Hello,

We sell parts to robot builders through our web shop. We want a frameless torque motor with an external rotor: a wound stator and a magnet rotor, which the buyer bonds into a joint. Expect 10,000 a year. The joint already has the bearings, the encoder and a 24 V three-phase drive.

The motor must hold 0.93 N m continuously, still turn at 300 rpm while doing so, and give 2.4 N m for up to three seconds. Unloaded, it should reach 566 rpm. The drive feeds each phase 3 A continuously and 7.5 A at peak, both as amplitudes. Builders move these joints by hand, so the motor must not feel notchy.

The joint is fixed. Its stationary hub is 58.5 mm in diameter (f7) with a 59.4 mm shoulder at the housing end, and stays below 60 °C. We can mill one lead channel in it, 3 mm deep, over a fifth of its circumference. The turning carrier is a flat-floored cup, 14 mm deep, for a rotor of 90 ±0.05 mm. From its floor to the housing is 17 mm, and nothing stationary may come within 0.7 mm of the floor. The wires leave towards the housing, and their connector must pull clear of the stator.

Total mass is 250 g at most, and rotor inertia 2,000 g cm². The winding must withstand 500 V to the core.

Our returns are mostly torn wires, wrong connections and parts bent while unpacking. Each wire must take a 20 N tug, each ring a 100 N squeeze across its diameter, and the connector must go in one way only.

We would sell it at 45 dollars, so aim for 20 dollars ex works. The maker is a motor-winding shop. There is money for one large tool, and hand work is short: no more than six soldered joints a motor.

Regards

# The design

**Torque from a band 15.75 mm deep**

The joint leaves me the space between a 58.5 mm hub and a 90 mm carrier, which is 15.75 mm in radius. Back iron, magnets, air gap, teeth, coils and yoke must share it. With no gearing in the motor, 2.4 N m is a force of 2.4 / 0.0405 = 59 N at the air gap. That is little for the bonds: at the hub it is 82 N on about 1,800 mm², before the lead channel is taken off. The hard part is getting enough flux and copper into the band.

**Many small poles keep the steel thin**

Steel thickness follows the flux of one pole. With 42 poles, a 2 mm ring and a yoke of 1.47 mm are enough: without current they carry at most 1.3 × 5 / (2 × 2) = 1.6 T and 1.7 × 2 / (2 × 1.47) = 1.2 T. A 12-tooth, 14-pole motor is simpler to wind, but each pole carries three times the flux. The ring would need 6 mm and the yoke 4.4 mm, and those 7 mm would come out of coils that are only 8.3 mm long radially.

I pair the 42 poles with 36 teeth. Cogging then repeats 252 times a turn, the lowest common multiple, so each step is small. The 36-tooth, 48-pole pairing repeats only 144 times, and its winding factor is 0.866 against 0.933.

**Twenty-seven turns, between the drive's volts and its amperes**

Each tooth carries one coil, and twelve coils in series make a phase. A tooth is 2 mm wide in a stack 9.8 mm high, so 19.6 mm² of steel. I estimate 1.7 T in it. With 27 turns a coil, the torque constant is 1.5 × 21 pole pairs × 324 turns × 0.966 for the spread of the coils × 1.7 T × 19.6 mm² = 0.33 N m/A. Rated torque takes 2.8 A and peak torque 7.3 A.

At 300 rpm the back-EMF is 6.9 V. The hot winding adds 3.8 V, which makes 10.7 V of the 13.9 V (24/√3) that the drive can give. The inductive voltage, which I estimate at 1 to 2 V, stands at right angles to that and hardly counts. The unloaded speed asks for more: 566 rpm takes 0.33 / 1.5 × 59.3 rad/s = 13.0 V. Thirty turns would need 14.5 V there, which the drive gives only if it overmodulates. Twenty-four turns would need 8.2 A at peak. Twenty-seven lies between these limits, with little to spare in current.

The wire is 0.45 mm enamelled copper, 0.49 mm over its enamel. Sixteen turns fill the tooth's length, and the other eleven come back over them. They lie close where the star point's sleeve beds on them. Only the first and the last step in further, by two and three wires, so start and finish both lie near the root. A phase has 9.1 m of wire and 1.0 ohm.

**One die for the core**

The large tool goes to the core. A sheet has about 1.3 m of cut edge, so 28 sheets would be 36 m of laser cutting in every motor, against 28 strokes of a press. A progressive die stamps them from 0.35 mm M270-35A silicon steel, and they are bonded into a stack.

Tooth tips 4.8 mm wide gather flux from the magnets and trap the coils. The openings between them are 2.2 mm at their narrowest, or 1.8 mm once coated, and the wire passes easily. Two notches in the bore clock the sheets.

Moulded insulators would need a second tool. Instead, epoxy powder is fused on the slots and end faces, 0.2 mm thick and about 0.14 mm over the steel's edges. The gap faces and the bore stay bare, with a bare land out to 59.6 mm for the hub's 59.4 mm shoulder.

**Flat magnets in a turned ring**

Arc magnets would follow the air gap exactly, but they need tooling of their own. Stock blocks of 10 × 5 × 2 mm lose little at this diameter: the gap is 0.40 mm at a block's middle and 0.45 mm near its edges. The grade is N42H, good to 120 °C.

The ring is S355 steel tube, turned to 90 mm outside and 86 mm inside and electrocoated black. A 3 mm wall would bring the rotor to about 2,220 g cm², over the limit. With 2 mm, 60.4 g of ring at 44.0 mm radius and 31.1 g of magnets at 41.9 mm give 1,716 g cm².

**Three unbroken wires, four soldered joints**

Coils wound singly would need more than thirty joints. Here a flyer winds each phase in one length, with bridges between paired coils and links on to the next pair. All links lie at one level and none cross, so the phases can be wound one after the other. Soldering remains at the star point and at three lead splices.

This wiring lies on the carrier side, inside the ring's depth. On the housing side of the same stack it would stand 2.7 mm proud of the ring, where every bench and finger could rub it. The magnets therefore sit from 3.85 to 13.85 mm above the carrier's floor, with the stack centred on them.

**Leads that can be tugged**

Solid winding wire would soon break if buyers bent it, so each phase ends in a stranded AWG 22 lead. The splices are sleeved and potted in an epoxy bed that keys between the coils. Beyond each sleeve the bed grips 2.5 mm of lead insulation: π × 1.1 × 2.5 mm at 3 MPa holds 26 N.

The leads pass below the links and round the bore's edge to a keyed three-pole plug. From bed to edge is about 10 mm, and another 13.5 mm brings them past the coils. The 32 mm of free lead therefore takes the whole plug outside.

**Heat goes to the hub**

Rated current costs 1.5 × 2.8² × 1.0 = 12 W in cold copper and 16 W in hot, or 0.44 W a tooth. A motor that holds still can have twice that in the teeth of one phase. If all of it ran the tooth's full length, it would warm it by 15 to 19 K. Over the lead channel the yoke touches no hub, and heat runs up to 15 mm along it, for another 33 to 42 K. At peak the loss is 80 W into 39 g of copper, about 5 K a second, so peak torque is for seconds only.

**Building and fitting**

The stack is bonded on a mandrel, coated and wound. The star point and splices are soldered, sleeved and fixed down, the bed is poured, and the plug is crimped on. The magnets are glued into the ring with a comb spacing them. The rotor is lowered over the stator on a guided fixture, because the magnets snatch.

The buyer bonds the stator on the hub and the ring in the carrier. After that the motor is replaced whole, not repaired.

**Check against the brief**

- **Torque and current:** 0.93 N m and 2.4 N m take 2.8 of 3 A and 7.3 of 7.5 A, too close to call until the 1.7 T behind them is tested. Three seconds at peak add about 16 K to a cold, turning motor, and about 45 K to the worst phase of a hot one that stands still, whose 155 °C wire must then start below 110 °C. Over the lead channel, a long hold at rated torque may already pass that.
- **Speed:** 300 rpm at rated torque is met, with 10.7 of 13.9 V used. 566 rpm unloaded isn't shown yet: it takes 13.0 of 13.9 V, and 1.8 T in the teeth would take 13.7 V. Before release, a sample's measured voltage and peak torque must confirm the 27 turns or move them by one.
- **Smoothness:** to be tested by hand.
- **Hub:** met, except for its length. The bore is 58.5 mm, the shoulder bears on bare steel, and the lead channel is 3 mm deep over 57 of the 72 degrees allowed. The hub must end level with the stack, because the leads cross below it. The brief doesn't say where it ends, so I must ask the buyer.
- **Carrier:** met. The ring is 90 ±0.05 mm and 14 mm high.
- **Height:** met, 15.1 of 17 mm.
- **Clearance to the floor:** too close to call. The leads are closest, at 1.02 mm when the stack is centred on the magnets. Set 0.3 mm low, it leaves 0.72 mm against 0.7, and the leads lie loose. They must be glued to the links, which isn't in the model yet.
- **Wire exit and connector:** met. The plug pulls clear and its rib allows one way in, if the drive's socket has the matching groove; the buyer has yet to confirm that.
- **Mass:** met. I rate the motor at 213 of 250 g, the sum of its pieces, and a weighed sample must settle it.
- **Inertia:** met, 1,716 of 2,000 g cm².
- **Continuous duty on a 60 °C hub, and 500 V:** to be tested, with the heat taken at the coils over the lead channel.
- **20 N tug:** to be tested. The bed's grip is calculated at 26 N, but the plug's crimps and contacts are not calculated.
- **100 N squeeze:** met for the ring's steel, at 150 of 355 MPa. To be tested for the magnets' glue and for the bare core, whose yoke sees about 270 MPa under a slot and 370 MPa beside a notch, before its corners raise it, against a yield near 400 MPa.
- **Tool and joints:** met, one die and four of six soldered joints.
- **20 dollars at 10,000 a year:** not costed. Stock magnets, powder insulation, tube for the ring and unbroken phases serve it. The maker must quote before release.

Some weak spots stay open. The coils stand 1.1 mm proud of the ring on the housing side, so the motor must not be laid on that face. Until it is bonded, the thin yoke has little to spare against a squeeze. Nothing centres the rotor in the box, and the magnets pull it against the stator. The packing needs a tray that keeps the coils free, a plug in the bore and a shim in the air gap; none is drawn yet. The inductance is uncertain, so the drive should be tuned on a measured sample. There is no temperature sensor, so the drive must limit the current and end each peak after three seconds, a point to settle with the buyer.

design.py (build123d, millimetres) builds the pieces and their assembly, and ends with product, the parts list, where each made piece names the folder of its shop programs. Its other words: bodies: what moves as one, the first standing still; joins: how the copies of a body hold; joints: a tree, each at 0 in the pose drawn; flexible: thin and springy; cables: drawn only; order: each copy with the way it comes from, and how far; show: about six seconds of the product at work; stands: false if it is held, hung or bolted down; mounted: what a wall, door or bench holds; hosted: borne by the machine named in part_of; part_of: the larger machine; in_place: wound, tied or threaded where it sits; yearly: how many are made in a year; spec: the ratings, loads, sizes and flows of such a product; drives: what moves each axis.

FILE: design.py
"""Frameless outer-rotor torque motor, 90 x 14: 36 slots, 42 poles, 24 V, 0.93 N m rated, 2.4 N m peak.

1.7 T in a tooth and 324 turns a phase give 0.33 N m/A. On 24 V it runs 600 rpm on sine waves and 660 fully modulated.
The rotor's inertia is 1,716 g cm2. 
The 12 W lost in the copper at rated torque, and 1 W in the silicon steel at top speed, leave through the teeth and the bore;
peak torque is for seconds only.

Hub, carrier, bearings, encoder and drive belong to the host joint. The stator stands as it runs, centred on the magnets.
Flush face: 14 is the height of the ring. The coils stand 1.1 proud of it, so the host's housing keeps 2 from the ring's face.
The hub enters from this side, with a shoulder under 59.6 across, and ends level with the stack.
Link face: all wiring stays 1 clear of the magnets, of a flat carrier on the ring's end and of a spigot with 1.5 of wall.
Three stranded leads, 32 long from their anchor, pass round the bore's edge to a keyed plug. They are flexible, and lie tucked along the bore.
A hub with a lead channel, 3 deep from 245 to 302 degrees, goes in past them; in a plain hollow hub they are led through its middle.
Pulled straight, they bring the whole plug out beyond the flush face, where a finger reaches it."""

from math import cos, radians, sin, sqrt, tan

from build123d import *


# Rotor ring
RING_OD = 90  # seat for the host's carrier, +-0.05 over the coat
RING_ID = 86  # free below the magnets, for a carrier's spigot up to 3.5 long
RING_H = 14
RING_CHAMFER = 0.3
RING_COAT = 0.02  # black electrocoat; both diameters are turned with room for it

# Magnets: stock blocks, magnetised through their thickness
POLES = 42
POLE_PITCH = 360 / POLES
MAGNET_W = 5
MAGNET_T = 2
MAGNET_L = 10
MAGNET_EDGE = 0.4
GLUE_LINE = 0.05  # at the block's edges, and 0.1 behind its middle
FIRST_MAGNET = -88.3
MAGNET_Z = RING_H - RING_CHAMFER / 2 - MAGNET_L  # their ends lie half way up the lead-in
MAGNET_R = sqrt((RING_ID / 2 - GLUE_LINE) ** 2 - (MAGNET_W / 2 - MAGNET_EDGE) ** 2) - MAGNET_T / 2

# Stator core
TEETH = 36
TOOTH_PITCH = 360 / TEETH
CORE_OD = 81  # leaves an air gap of 0.4
CORE_BORE = 58.5  # +0.03/0; the host's hub is turned f7, which leaves room for its bond line
ROOT_R = 30.75
TOOTH_W = 2
TIP_W = 4.8
TIP_R = 39.7  # underside of the tooth's tip
SLOT_RUN_OUT = 1  # the slot's punch reaches past the tips
SLOT_CORNER = 0.25
NOTCHES = 2  # opposite each other, they clock the sheets in the stack and the stator on its hub
NOTCH_W = 1.5
NOTCH_DEPTH = 0.4
NOTCH_CORNER = 0.2
NOTCH_ANGLE = 153  # the first is in line with the last tooth
SHEET = 0.35
SHEETS = 28
STACK_H = SHEETS * SHEET
STACK_Z = MAGNET_Z + (MAGNET_L - STACK_H) / 2  # centred on the magnets; the host holds this within 0.3

# Epoxy insulation
COAT = 0.2
COAT_EDGE = 0.35
COAT_ID = 59.6  # a bare land round the bore takes the hub's shoulder

# Coils: twelve in series are 9.1 m of wire, which gives 2.0 ohm between two leads
WIRE = 0.45  # IEC 60317 winding wire, class 155, drawn without its enamel
WIRE_PITCH = 0.49  # the wire over its grade 1 enamel, at its largest
LAYER_STEPS = ([1] * 16, [-2, *[-1] * 9, -3])  # 27 turns, and the wires that each steps along: out to the tip, and back with a close bed for the star sleeve
FIRST_TURN_R = 31.3  # leaves 0.1 at each end of the tooth for the coat's scatter
LEG_Y = 1.5  # first layer, from the tooth's middle to the wire's
END_TURN_RISE = 0.6  # first layer, from the stack's face to the wire's middle; even and flat
END_TURN_BEND = 1
COIL_END_Z = 0.35  # where the wire leaves the slot, above the stack's underside
WINDING = "UuvVWwuUVvwW" * 3  # phase of each tooth; small letters are wound the other way
WIRE_EXIT_Z = STACK_Z + COIL_END_Z
COIL_RISE = END_TURN_RISE + WIRE_PITCH + WIRE / 2  # over each face of the stack
COIL_UNDERSIDE = STACK_Z - COIL_RISE
OVERALL_H = STACK_Z + STACK_H + COIL_RISE

# Wiring under the coils; it is pressed down after winding, and the varnish bonds it to each coil that it passes
DRESS_BEND = 1.45
BRIDGE_SLANTS = (0.5, 0.12)  # at the coil and at the reverse coil: radial run for each unit of run round the ring
LINK_Z = STACK_Z - END_TURN_RISE - 2 * WIRE_PITCH  # all links lie at one level, on the bridges
LINK_WAY = ((12, 2), (18, 1), (25, 1), (32, 1), (38, 0))  # degrees on from its coil, and wires out from the first turn
LINK_SLANT = 0.11  # at a coil, so that the link follows the ring; it passes square under a reverse coil
TAIL_R = 37.5
TAIL_SLOT = 6.2  # degrees from the tooth to where the tail runs outward
TAIL_MERGE = 115  # from this angle the three tails run together
START_Z = LINK_Z - WIRE_PITCH  # the starts are dressed last, and cross below the links
START_TRACKS = (39.3, 37.5, 35.9)  # radii at which U, V and W lie on the coils
START_MERGE = 213  # here they turn into the splice bed
TRACK_TURN = 2.2  # a tail or start swings into its track over this length
TRACK_STEP = 10  # degrees between the points of a track
TRACK_SPREAD = 1.5  # three wires lie this much wider apart outside a sleeve

# Star point
SLEEVE_OD = 1.6
SLEEVE_ID = 1.05  # shrunk on three wires
SLEEVE_BED = 0.04  # the soft sleeve is pressed into the turns as it is glued
SLEEVE_Z = COIL_UNDERSIDE + SLEEVE_BED - SLEEVE_OD / 2
STRAND_R = 0.3  # three wires in a sleeve, from its middle to theirs
STAR_ANGLE = 86
STAR_R = 34.5
STAR_L = 12
STAR_LAY = 8
STAR_STEPS = 6  # bends in one lay
STAR_FLAT = 0.7
STAR_KNEE = 7
STAR_CUFF = 5
STAR_CUFF_ANGLE = 15
STAR_CUFF_BEND = 6

# Splices: each phase is soldered to a stranded lead in a sleeve of its own, and the three are potted on the coils
LEAD_D = 1.1  # AWG 22 over its insulation: 0.38 mm2, 2.4 times the winding wire
TINNED_L = 5
SPLICE_D = 0.95  # the strands, twisted round the tinned end
SPLICE_PLAY = 0.03  # filled by the solder
SPLICE_SLEEVE_OD = 1.5
SPLICE_SLEEVE_L = 9  # 2 past the bare metal at each end
SPLICE_PITCH = 1.7
SPLICE_R = 36.7
SPLICE_ANGLE = 228  # over a slot
SPLICE_Z = COIL_UNDERSIDE + SLEEVE_BED - SPLICE_SLEEVE_OD / 2
BED_L = 14
BED_W = 5.6
BED_CORNER = 0.5
BED_Z = 1.05  # its underside is struck off level, clear of the carrier
BED_H = 2.2  # it keys 0.6 deep into three slots

# Leads and plug
LEAD_Z = LINK_Z - (WIRE_PITCH + LEAD_D) / 2  # where they cross the links
LEAD_BEND = 3.7  # the innermost one
LEAD_PITCH = 1.25  # side by side
STOW_R = 27.9  # leads and plug lie along the bore
LEAD_CLIMBS = ((272, 6.2, 0.2), (261.5, 6.2, 0.9), (255.5, 5.8, 1.8))  # U, V and W on the bore's wall: angle, height, rise for each unit of run
PLUG_ANGLE = 292
PLUG_Z = 7.5
PLUG_PITCH = 2
PLUG_W = 7
PLUG_L = 7
PLUG_T = 2
PLUG_LEAD_IN = 0.3
PLUG_CAVITY_D = 1.2
PLUG_CAVITY_L = 2.5
PLUG_WINDOW = 0.6
PLUG_KEY = (0.4, 4, 0.8)  # high, long, wide


def make_rotor_ring():
    """Back iron of the magnets."""
    with BuildPart() as ring:
        with BuildSketch(Plane.XZ) as wall:
            with Locations((RING_ID / 2, 0)):
                Rectangle((RING_OD - RING_ID) / 2, RING_H, align=Align.MIN)
            chamfer(wall.vertices(), RING_CHAMFER)
        revolve(axis=Axis.Z)
    return ring.part


def make_magnet():
    """Its north face is the one toward -x."""
    with BuildPart() as magnet:
        with BuildSketch():
            RectangleRounded(MAGNET_T, MAGNET_W, MAGNET_EDGE)
        extrude(amount=MAGNET_L)
    return magnet.part


def slot_corners():
    """Outline of the slot between the tooth on +x and the next one, open past the tips."""
    side = [Vector(ROOT_R, TOOTH_W / 2), Vector(TIP_R, TOOTH_W / 2), Vector(TIP_R, TIP_W / 2), Vector(CORE_OD / 2 + SLOT_RUN_OUT, TIP_W / 2)]
    return side + [Vector(p.X, -p.Y).rotate(Axis.Z, TOOTH_PITCH) for p in reversed(side)]


def slot_sketch():
    with BuildSketch() as slot:
        Polygon(*slot_corners(), align=None)
        fillet(slot.vertices(), SLOT_CORNER)
    return slot.sketch


def make_lamination():
    """One sheet of the core, with a notch on +x."""
    slot = slot_sketch()
    with BuildPart() as lamination:
        with BuildSketch():
            Circle(CORE_OD / 2)
            Circle(CORE_BORE / 2, mode=Mode.SUBTRACT)
            with PolarLocations(0, TEETH):
                add(slot, mode=Mode.SUBTRACT)
            with PolarLocations(CORE_BORE / 2, NOTCHES):
                RectangleRounded(2 * NOTCH_DEPTH, NOTCH_W, NOTCH_CORNER, mode=Mode.SUBTRACT)
        extrude(amount=SHEET)
    return lamination.part


def make_epoxy_coat():
    """Powder fused on the stack's slots and end faces; the bore and the gap faces stay bare."""
    slot = slot_sketch()
    lined_slot = offset(slot, -COAT)
    both_sides = [Rot(0, 0, -TOOTH_PITCH), Rot(0, 0, 0)]
    spread = CORE_OD * tan(radians(TOOTH_PITCH / 2))
    with BuildPart() as tooth:
        with BuildSketch(Plane.XY.offset(-COAT)) as skin:
            Circle(CORE_OD / 2 + COAT)
            Polygon((0, 0), (CORE_OD, -spread), (CORE_OD, spread), align=None, mode=Mode.INTERSECT)
            with Locations(*both_sides):
                add(lined_slot, mode=Mode.SUBTRACT)
            fillet(skin.vertices().group_by(Axis.X)[-1], COAT + SLOT_CORNER)
        extrude(amount=STACK_H + 2 * COAT)
        ends = tooth.edges().group_by(Axis.Z)
        fillet([edge for edge in ends[0] + ends[-1] if edge.center().X > COAT_ID / 2], COAT_EDGE)
        Cylinder(CORE_OD / 2, 2 * RING_H, mode=Mode.INTERSECT)  # bare gap face
        Cylinder(COAT_ID / 2, 2 * RING_H, mode=Mode.SUBTRACT)  # bare land
        with BuildSketch():  # room for the steel
            Circle(CORE_OD / 2 + COAT)
            with Locations(*both_sides):
                add(slot, mode=Mode.SUBTRACT)
        extrude(amount=STACK_H, mode=Mode.SUBTRACT)
    with BuildPart() as coat:
        with PolarLocations(0, TEETH):
            add(tooth.part)
    return coat.part


def coil_corners(hand):
    """Corners of a coil's centre line round the tooth on +x, each with its bend radius. hand: 1 or -1."""
    corners, x = [], FIRST_TURN_R
    for layer, steps in enumerate(LAYER_STEPS):
        y, rise, bend = (size + layer * WIRE_PITCH for size in (LEG_Y, END_TURN_RISE, END_TURN_BEND))
        for wires in steps:  # each of the two upper bends takes half of the step
            step = wires * WIRE_PITCH
            turn = [(x, -hand * y, -rise), (x + step / 2, -hand * y, STACK_H + rise), (x + step, hand * y, STACK_H + rise), (x + step, hand * y, -rise)]
            corners += [(Vector(corner), bend) for corner in turn]
            x += step
    climb = 4 * len(LAYER_STEPS[0]) - 1  # the first layer's last corner drops to the level of the second
    corners[climb] = (corners[climb][0] - Vector(0, 0, WIRE_PITCH), END_TURN_BEND)
    for end in (0, -1):
        corners[end] = (Vector(corners[end][0].X, corners[end][0].Y, COIL_END_Z), 0)
    return corners


def coil_path(hand):
    """Straights square to the tooth, joined by quarter bends; the upper ones are helical."""
    corners = coil_corners(hand)
    edges, here = [], corners[0][0]
    for (before, _), (corner, bend), (after, _) in zip(corners, corners[1:], corners[2:]):
        coming, going = (Vector(0, run.Y, run.Z).normalized() for run in (corner - before, after - corner))
        traverse = Vector(corner.X - before.X, 0, 0)
        start = corner - traverse - coming * bend
        arc = [start + (coming * sin(radians(a)) + going * (1 - cos(radians(a)))) * bend + traverse * (a / 90) for a in (0, 30, 60, 90)]
        edges.append(Edge.make_line(here, start))
        edges.append(Edge.make_spline(arc, [coming, going], scale=False) if traverse.X else Edge.make_tangent_arc(start, coming, arc[-1]))
        here = arc[-1]
    return Wire([*edges, Edge.make_line(here, corners[-1][0])])


def make_coil(hand=1):
    """Two layers of wire round one tooth; start and finish both leave downward."""
    path = coil_path(hand)
    with BuildPart() as coil:
        with BuildSketch(Plane(path @ 0, z_dir=path % 0)):
            Circle(WIRE / 2)
        sweep(path=path)
    return coil.part


def make_reverse_coil():
    """The coil's mirror image: the same current makes the opposite pole."""
    return make_coil(hand=-1)


def rounded_path(corners):
    """Straights and tangent arcs through corners given as (point, bend radius)."""
    edges, here = [], corners[0][0]
    for (before, _), (corner, bend), (after, _) in zip(corners, corners[1:], corners[2:]):
        coming, going = (corner - before).normalized(), (after - corner).normalized()
        setback = bend * tan(radians(coming.get_angle(going)) / 2)
        start, end = corner - coming * setback, corner + going * setback
        edges += [Edge.make_line(here, start), Edge.make_tangent_arc(start, coming, end)]
        here = end
    return Wire([*edges, Edge.make_line(here, corners[-1][0])])


def star_strand_corners():
    """A twist about the y axis."""
    steps = round(STAR_L / STAR_LAY * STAR_STEPS)
    return [(Vector(STRAND_R, STAR_L / 2 - k * STAR_L / steps).rotate(Axis.Y, -k * 360 / STAR_STEPS), DRESS_BEND) for k in range(steps + 1)]


def make_star_strand():
    """The stripped end of one phase, as it lies in the three-wire twist of the star point."""
    path = rounded_path(star_strand_corners())
    with BuildPart() as strand:
        with BuildSketch(Plane(path @ 0, z_dir=path % 0)):
            Circle(WIRE / 2)
        sweep(path=path)
    return strand.part


def star_sleeve_corners():
    """Straight over the twist; both cuffs follow the ring of coils."""
    mouth = Vector(0, STAR_KNEE) + Vector(0, STAR_CUFF).rotate(Axis.Z, STAR_CUFF_ANGLE)
    return [(Vector(mouth.X, -mouth.Y), 0), (Vector(0, -STAR_KNEE), STAR_CUFF_BEND), (Vector(0, STAR_KNEE), STAR_CUFF_BEND), (mouth, 0)]


def make_star_sleeve():
    """Shrunk over the star point and pressed a little flat on the coils."""
    path = rounded_path(star_sleeve_corners())
    with BuildPart() as sleeve:
        with BuildSketch(Plane(path @ 0, x_dir=(path % 0).cross(Vector(0, 0, 1)), z_dir=path % 0)):
            SlotCenterToCenter(STAR_FLAT, SLEEVE_OD)
            SlotCenterToCenter(STAR_FLAT, SLEEVE_ID, mode=Mode.SUBTRACT)
        sweep(path=path)
    return sleeve.part


def make_tinned_end():
    """The stripped start of a phase, as it lies in its splice."""
    with BuildPart() as end:
        with BuildSketch(Plane.XZ):
            Circle(WIRE / 2)
        extrude(amount=TINNED_L / 2, both=True)
    return end.part


def make_lead():
    """The potted end of a stranded lead, stripped and twisted round a tinned end; the free length is one of the cables."""
    with BuildPart() as lead:
        with BuildSketch(Plane.XZ):
            Circle(SPLICE_D / 2)
            Circle((WIRE + SPLICE_PLAY) / 2, mode=Mode.SUBTRACT)
        extrude(amount=TINNED_L / 2, both=True)
        with BuildSketch(Plane.XZ.offset(-BED_L / 2)):
            Circle(LEAD_D / 2)
        extrude(amount=(BED_L - TINNED_L) / 2)
    return lead.part


def make_lead_sleeve():
    """Shrunk over one splice, it covers all of its bare metal."""
    with BuildPart() as sleeve:
        with BuildSketch(Plane.XZ):
            Circle(SPLICE_SLEEVE_OD / 2)
            Circle(LEAD_D / 2, mode=Mode.SUBTRACT)
        extrude(amount=SPLICE_SLEEVE_L / 2, both=True)
    return sleeve.part


def make_splice_bed():
    """Strain relief: epoxy that holds the three splices apart, grips the leads' insulation and keys between the coils. The motor's axis is its z."""
    row = Plane.XZ.shift_origin((SPLICE_R, 0, SPLICE_Z))
    coil_w, coil_h = 2 * (LEG_Y + WIRE_PITCH) + WIRE, STACK_H + 2 * COIL_RISE
    with BuildPart() as bed:
        with Locations((SPLICE_R, 0, BED_Z + BED_H / 2)):
            Box(BED_W, BED_L, BED_H)
        fillet(bed.edges().filter_by(Axis.Z), BED_CORNER)
        for side in (-1, 1):  # room for the two coils
            with BuildSketch(Plane.YZ.rotated((0, 0, side * TOOTH_PITCH / 2))):
                with Locations((0, STACK_Z + STACK_H / 2)):
                    RectangleRounded(coil_w, coil_h, END_TURN_BEND + WIRE_PITCH + WIRE / 2)
            extrude(amount=CORE_OD / 2, mode=Mode.SUBTRACT)
        for d, length, both in ((SPLICE_SLEEVE_OD, SPLICE_SLEEVE_L / 2, True), (WIRE_PITCH, BED_L, False), (LEAD_D, -BED_L, False)):
            with BuildSketch(row):  # room for the sleeves, the starts and the leads
                with GridLocations(SPLICE_PITCH, 0, len(PHASES), 1):
                    Circle(d / 2)
            extrude(amount=length, both=both, mode=Mode.SUBTRACT)
    return bed.part


def make_phase_plug():
    """The leads enter at -y. A rib beside the middle pole lets it into the drive's socket one way only."""
    with BuildPart() as plug:
        Box(PLUG_T, PLUG_L, PLUG_W)
        chamfer(plug.edges().group_by(Axis.Y)[-1], PLUG_LEAD_IN)
        with Locations((-(PLUG_T + PLUG_KEY[0]) / 2, 0, -PLUG_PITCH / 2)):
            Box(*PLUG_KEY)
        with BuildSketch(Plane.XZ.offset(PLUG_L / 2)):
            with GridLocations(0, PLUG_PITCH, 1, len(PHASES)):
                Circle(PLUG_CAVITY_D / 2)
        extrude(amount=-PLUG_CAVITY_L, mode=Mode.SUBTRACT)
        with BuildSketch(Plane.XZ.offset(-PLUG_L / 2)):
            with GridLocations(0, PLUG_PITCH, 1, len(PHASES)):
                Rectangle(PLUG_WINDOW, PLUG_WINDOW)
        extrude(amount=PLUG_CAVITY_L, mode=Mode.SUBTRACT)
    return plug.part


# Places round the axis


def place(radius, angle, z):
    """x points outward, y the way that the winding runs."""
    return Rot(0, 0, angle) * Pos(radius, 0, z)


def tooth_angle(tooth):
    return (NOTCH_ANGLE + (tooth + 1) * TOOTH_PITCH) % 360


def hand_of(tooth):
    return 1 if WINDING[tooth].isupper() else -1


FORWARD_TEETH = [tooth for tooth in range(TEETH) if hand_of(tooth) > 0]
REVERSE_TEETH = [tooth for tooth in range(TEETH) if hand_of(tooth) < 0]
PHASES = [[tooth for tooth in range(TEETH) if WINDING[tooth].upper() == phase] for phase in "UVW"]
STAR_PLACE = place(STAR_R, STAR_ANGLE, SLEEVE_Z)
BED_PLACE = place(0, SPLICE_ANGLE, 0)
SPLICE_PLACES = [place(SPLICE_R + side * SPLICE_PITCH, SPLICE_ANGLE, SPLICE_Z) for side in (1, 0, -1)]
SPLICE_WAY = Plane(BED_PLACE).y_dir
PLUG_PLACE = place(STOW_R, PLUG_ANGLE, PLUG_Z)


# The wire between the coils. Each phase is wound in one length, from its splice to the star point.


def through(frame, point=(0, 0, 0), heading=(0, 1, 0)):
    """One point of a wire's way on the stator, given in a local frame."""
    plane = Plane(frame)
    way = plane.from_local_coords(Vector(heading).normalized()) - plane.origin
    return ["stator", *([round(v, 3) for v in vector] for vector in (plane.from_local_coords(Vector(point)), way))]


def out_of_coil(tooth, heading, bend, end=-1):
    """Down from a coil's finish (or its start, end 0), and round a quarter bend to a level heading."""
    frame, top = place(0, tooth_angle(tooth), STACK_Z), coil_corners(hand_of(tooth))[end][0]
    down, level = Vector(0, 0, -1), Vector(heading).normalized()
    return [through(frame, top, down), through(frame, top + (down + level) * bend, level)]


def into_coil(tooth, bend, slant=0):
    """Round a quarter bend and up into a coil's start."""
    way = out_of_coil(tooth, (slant, -1), bend, end=0)
    return [[body, point, [-v for v in heading]] for body, point, heading in reversed(way)]


def in_bundle(wire, spread=1):
    """Where one of three wires lies about the middle of a bundle that runs along y."""
    return Vector(spread * STRAND_R, 0, 0).rotate(Axis.Y, 120 * wire)


def track(radius, angle, last_angle, z, offset=(0, 0, 0)):
    """Round the ring, from a wire that comes outward at angle, up to last_angle."""
    sense = 1 if last_angle > angle else -1
    first_angle = angle + sense * TRACK_TURN / radians(radius)
    steps = round(abs(last_angle - first_angle) / TRACK_STEP)
    angles = [first_angle + (last_angle - first_angle) * k / max(steps, 1) for k in range(steps + 1)]
    return [through(place(radius, a, z), offset, (0, sense)) for a in angles]


def bridge(tooth):
    """From a coil's finish to the start of its neighbour: inward in the slot between them, and nearly square under the reverse coil."""
    leaving, arriving = BRIDGE_SLANTS[::hand_of(tooth)]
    return out_of_coil(tooth, (-leaving, 1), DRESS_BEND) + into_coil(tooth + 1, DRESS_BEND, arriving)


def link(tooth, next_tooth):
    """Past the four coils of the other phases. It steps in by one wire before each next link comes down outside it,
    so that no two links cross and the phases can be wound one after the other.
    The winder lays it on the yoke, clear of the teeth still to be wound."""
    bend, slant = WIRE_EXIT_Z - LINK_Z, -LINK_SLANT if hand_of(tooth) > 0 else 0
    span = [through(place(FIRST_TURN_R + lane * WIRE_PITCH, tooth_angle(tooth) + angle, LINK_Z)) for angle, lane in LINK_WAY]
    return out_of_coil(tooth, (slant, 1), bend) + span + into_coil(next_tooth, bend, slant)


def tail(tooth, wire):
    """From a phase's last coil out along the slot, and back through the sleeve to its strand of the star point."""
    _, _, (knee, _), (mouth, _) = star_sleeve_corners()
    angle = tooth_angle(tooth) + hand_of(tooth) * TAIL_SLOT
    outward = through(place(TAIL_R - TRACK_TURN, angle, WIRE_EXIT_Z - DRESS_BEND), heading=(1, 0))
    around = track(TAIL_R, angle, TAIL_MERGE, SLEEVE_Z, in_bundle(wire, TRACK_SPREAD))
    cuff = [through(STAR_PLACE, mouth + in_bundle(wire), knee - mouth), through(STAR_PLACE, Vector(0, STAR_L / 2) + in_bundle(wire), (0, -1))]
    return [*out_of_coil(tooth, (1, hand_of(tooth)), DRESS_BEND), outward, *around, *cuff]


def start(phase):
    """From a phase's first coil out below the links, along the coils and through the bed to its tinned end."""
    tooth, radius, bend = PHASES[phase][0], START_TRACKS[phase], WIRE_EXIT_Z - START_Z
    angle = tooth_angle(tooth) + (bend + TRACK_TURN - hand_of(tooth) * LEG_Y) / radians(FIRST_TURN_R + TRACK_TURN)
    outward = [through(place(r, angle, START_Z), heading=(1, 0)) for r in (FIRST_TURN_R + TRACK_TURN, radius - TRACK_TURN)]
    potted = [through(SPLICE_PLACES[phase], (0, -length / 2)) for length in (BED_L, TINNED_L)]
    return out_of_coil(tooth, (0, 1), bend, end=0) + outward + track(radius, angle, START_MERGE, LINK_Z) + potted


def flying_lead(phase):
    """From the bed inward below the links, round the bore's edge and along its wall to its pole of the plug."""
    splice, (angle, z, rise) = SPLICE_PLACES[phase], LEAD_CLIMBS[phase]
    bend = LEAD_BEND + (2 - phase) * LEAD_PITCH
    across = BED_L / 2 + bend
    last_link = (sqrt(FIRST_TURN_R**2 - across**2), across, LEAD_Z)
    inward = [through(splice, (-bend, across, LEAD_Z - SPLICE_Z), (-1, 0)), through(BED_PLACE, last_link, (-1, 0))]
    along = through(place(STOW_R, angle, z), heading=(0, 1, rise))
    pole = [through(PLUG_PLACE, (0, depth - PLUG_L / 2, (phase - 1) * PLUG_PITCH)) for depth in (0, PLUG_CAVITY_L)]
    return [through(splice, (0, BED_L / 2)), *inward, along, *pole]


WIRE_WAYS = [
    *[start(phase) for phase in range(len(PHASES))],
    *[bridge(tooth) for tooth in range(0, TEETH, 2)],
    *[link(tooth, next_tooth) for phase in PHASES for tooth, next_tooth in zip(phase[1::2], phase[2::2])],
    *[tail(phase[-1], wire) for phase, wire in zip(PHASES, (2, 1, 0))],
]


# Names of the copies


def copies(name, count):
    return [f"{name}-{k + 1}" for k in range(count)]


def coil_on(tooth):
    return f"Coil-{FORWARD_TEETH.index(tooth) + 1}" if hand_of(tooth) > 0 else f"Reverse coil-{REVERSE_TEETH.index(tooth) + 1}"


def coils_beside(angle):
    """The coils on the two teeth nearest to an angle."""
    tooth = int((angle - tooth_angle(0)) % 360 // TOOTH_PITCH)
    return [coil_on(tooth), coil_on(tooth + 1)]


LAMINATIONS = copies("Lamination", SHEETS)
NORTH_MAGNETS = copies("North magnet", POLES // 2)
SOUTH_MAGNETS = copies("South magnet", POLES // 2)
STRANDS = copies("Star strand", len(PHASES))
LEAD_FINISHES = {"Lead U": "#5a3a26 plastic", "Lead V": "#b85c22 plastic", "Lead W": "#c49a30 plastic"}  # brown, orange and yellow tell the phases apart
SPLICES = list(zip(copies("Tinned end", len(PHASES)), [f"{name}-1" for name in LEAD_FINISHES], copies("Lead sleeve", len(PHASES))))
LEAD = {"bought": "stranded hook-up wire AWG 22, ETFE 1.1, etched for potting, 150 C, 45 long", "material": "copper", "grams": 0.04}  # 4.2 g/m; the grams are those of the potted end
MAGNET = {"bought": "block magnet NdFeB N42H 10 x 5 x 2, nickel plated, 120 C", "material": "NdFeB", "finish": "nickel", "grams": 0.74}

if __name__ == "__main__":
    lamination, coil, reverse_coil, magnet = make_lamination(), make_coil(), make_reverse_coil(), make_magnet()
    strand, tinned_end, lead, lead_sleeve = make_star_strand(), make_tinned_end(), make_lead(), make_lead_sleeve()
    assembly = Compound(children=[
        *[place(0, NOTCH_ANGLE, STACK_Z + k * SHEET) * lamination for k in range(SHEETS)],  # Lamination
        place(0, NOTCH_ANGLE, STACK_Z) * make_epoxy_coat(),  # Epoxy coat-1
        *[place(0, tooth_angle(tooth), STACK_Z) * coil for tooth in FORWARD_TEETH],  # Coil
        *[place(0, tooth_angle(tooth), STACK_Z) * reverse_coil for tooth in REVERSE_TEETH],  # Reverse coil
        *[STAR_PLACE * Rot(0, 120 * k, 0) * strand for k in range(len(PHASES))],  # Star strand
        STAR_PLACE * make_star_sleeve(),  # Star sleeve-1
        *[spot * tinned_end for spot in SPLICE_PLACES],  # Tinned end
        SPLICE_PLACES[0] * lead,  # Lead U-1
        SPLICE_PLACES[1] * lead,  # Lead V-1
        SPLICE_PLACES[2] * lead,  # Lead W-1
        *[spot * lead_sleeve for spot in SPLICE_PLACES],  # Lead sleeve
        BED_PLACE * make_splice_bed(),  # Splice bed-1
        PLUG_PLACE * make_phase_plug(),  # Phase plug-1
        Location((0, 0, 0)) * make_rotor_ring(),  # Rotor ring-1
        *[place(MAGNET_R, FIRST_MAGNET + k * POLE_PITCH, MAGNET_Z) * magnet for k in range(0, POLES, 2)],  # North magnet
        *[place(MAGNET_R, FIRST_MAGNET + k * POLE_PITCH, MAGNET_Z) * Rot(0, 0, 180) * magnet for k in range(1, POLES, 2)],  # South magnet
    ])

product = {
    "name": "Frameless outer-rotor torque motor 90 x 14",
    "yearly": 10000,
    "part_of": "robot joint",
    "stands": False,
    "mounted": LAMINATIONS,  # the bore is bonded on the host's hub
    "pieces": {
        "Lamination": {"folder": "lamination", "material": "electrical steel M270-35A", "finish": "#8a7f72 phosphated steel"},
        # Only the powder is bought: the maker sprays it on the masked stack and fuses it there
        "Epoxy coat": {"bought": "epoxy resin insulating powder, class F, green", "material": "epoxy resin", "finish": "#587230 plastic", "grams": 2.8},
        "Coil": {"folder": "coil", "material": "copper", "finish": "copper", "flexible": True},
        "Reverse coil": {"folder": "reverse_coil", "material": "copper", "finish": "copper", "flexible": True},
        "Star strand": {"folder": "star_strand", "material": "copper", "finish": "tin", "flexible": True},
        "Star sleeve": {"bought": "heat-shrink sleeve 1.6/0.8, thin wall, 125 C, clear, 24 long", "material": "polyolefin", "finish": "clear", "grams": 0.04, "flexible": True},
        "Lead sleeve": {"bought": "heat-shrink sleeve 1.6/0.8, thin wall, 125 C, clear, 9 long", "material": "polyolefin", "finish": "clear", "grams": 0.01, "flexible": True},
        "Tinned end": {"folder": "tinned_end", "material": "copper", "finish": "tin"},
        **{name: {**LEAD, "finish": finish} for name, finish in LEAD_FINISHES.items()},
        # Only the resin is bought. At 3 MPa it holds 25 N on each lead's insulation alone, and 120 N on the two coils
        "Splice bed": {"bought": "epoxy potting resin, thixotropic, class F, clear", "material": "epoxy resin", "finish": "clear", "grams": 0.1},
        "Phase plug": {"bought": "crimp plug, 3-pole, 2.0 pitch, low profile, keyed, 6.5 A continuous, with its contacts", "material": "PA6-GF30 V0", "finish": "#a8a49a plastic", "grams": 0.2},
        # Squeezed by hand, the ring lands on the stator at 185 MPa
        "Rotor ring": {"folder": "rotor_ring", "material": "structural steel S355", "finish": "#2c2d33 paint"},
        "North magnet": MAGNET,  # north face to the air gap
        "South magnet": MAGNET,  # the same block, turned round
    },
    "bodies": {"stator": LAMINATIONS, "rotor": ["Rotor ring-1", *NORTH_MAGNETS, *SOUTH_MAGNETS]},
    "joins": [
        *[[lower, upper, "glue"] for lower, upper in zip(LAMINATIONS, LAMINATIONS[1:])],  # a bonded stack, cured under pressure on a mandrel
        *[["Epoxy coat-1", sheet, "glue"] for sheet in (LAMINATIONS[0], LAMINATIONS[-1])],  # fused to every sheet
        *[[coil_on(tooth), "Epoxy coat-1", "glue"] for tooth in range(TEETH)],
        *[[STRANDS[k - 1], STRANDS[k], "solder"] for k in range(len(STRANDS))],  # soft solder
        *[["Star sleeve-1", name, "glue"] for name in STRANDS],  # shrunk on, and set by the varnish
        *[["Star sleeve-1", name, "glue"] for name in coils_beside(STAR_ANGLE)],
        *[[end, lead, "solder"] for end, lead, _ in SPLICES],  # soft solder
        *[["Splice bed-1", lead, "glue"] for _, lead, _ in SPLICES],  # the sleeves are shut in by the bed, and need no bond
        *[["Splice bed-1", name, "glue"] for name in coils_beside(SPLICE_ANGLE)],
        *[[name, "Rotor ring-1", "glue"] for name in NORTH_MAGNETS + SOUTH_MAGNETS],  # epoxy, spaced by a comb while it cures
    ],
    # Endless both ways, in the host's bearings; only the air gap lies between rotor and stator
    "joints": [{"name": "rotor", "type": "hinge", "on": "stator", "moves": "rotor", "at": [0, 0, STACK_Z + STACK_H / 2], "axis": [0, 0, 1], "hosted": True}],
    "drives": [{"joint": "rotor", "by": ["Coil-1", "North magnet-1"], "rated": 0.93, "peak": 2.4, "speed": 566 * 360 / 60, "brake": False}],
    # Supply: the host's three-phase drive on 24 V, 2.8 A rated and 7.3 A at stall; it also holds the current limit and the stop circuit.
    # Phases U, V and W each run: pole 1, 2 or 3 of the plug, lead, splice, start, 12 coils joined by 6 bridges and 5 links, tail, strand of the star point.
    # The plug's socket is on the drive. The motor has no brake, encoder, sensor or fan of its own.
    "cables": [
        *[{"d": LEAD_D, "finish": finish, "through": flying_lead(phase)} for phase, finish in enumerate(LEAD_FINISHES.values())],
        *[{"d": WIRE, "finish": "copper", "through": way} for way in WIRE_WAYS],
    ],
    "order": [
        {"put": LAMINATIONS[:1]},
        *[{"put": [sheet], "from": [0, 0, 1], "travel": 15} for sheet in LAMINATIONS[1:]],
        {"put": ["Epoxy coat-1"], "in_place": "poured"},  # sprayed and fused
        *[{"put": [coil_on(tooth) for tooth in phase], "in_place": "wound"} for phase in PHASES],
        {"group": "star point", "steps": [  # twisted and soldered on the ends of the tails, then sleeved and laid down
            {"put": STRANDS[:1]},
            *[{"put": [name], "in_place": "wound"} for name in STRANDS[1:]],
            {"put": ["Star sleeve-1"], "in_place": "threaded"},
        ]},
        {"put": ["@star point"], "from": [0, 0, -1], "travel": 10},
        *[{"group": f"splice {phase}", "steps": [  # soldered and sleeved on the free end of a start, well away from the coils
            {"put": [end]},
            {"put": [lead], "from": [*SPLICE_WAY], "travel": 10},
            {"put": [sleeve], "from": [*SPLICE_WAY], "travel": 15},
        ]} for phase, (end, lead, sleeve) in zip("UVW", SPLICES)],
        *[{"put": [f"@splice {phase}"], "from": [0, 0, -1], "travel": 10} for phase in "UVW"],
        {"put": ["Splice bed-1"], "in_place": "poured"},  # a comb spaces the splices while it cures
        {"put": ["Phase plug-1"], "from": [0, 0, 1], "travel": 15},  # crimped on the leads, then tucked into the bore
        {"group": "rotor", "steps": [
            {"put": ["Rotor ring-1"]},
            {"put": NORTH_MAGNETS, "from": [0, 0, 1], "travel": 15},
            {"put": SOUTH_MAGNETS, "from": [0, 0, 1], "travel": 15},
        ]},
        {"put": ["@rotor"], "from": [0, 0, 1], "travel": 20},  # lowered on a guided fixture, since the magnets snatch
    ],
    "show": [
        {"move": {"rotor": 45}, "seconds": 1.5},
        {"move": {"rotor": 0}, "seconds": 1.5},
        {"move": {"rotor": 210}, "seconds": 3.5, "steady": True},
    ],
    "spec": {"size": [RING_OD, RING_OD, round(OVERALL_H, 1)], "grams": 213, "volts": 24, "watts": 60, "loads": [{"joint": "rotor", "newton_metres": 2.4}]},
}
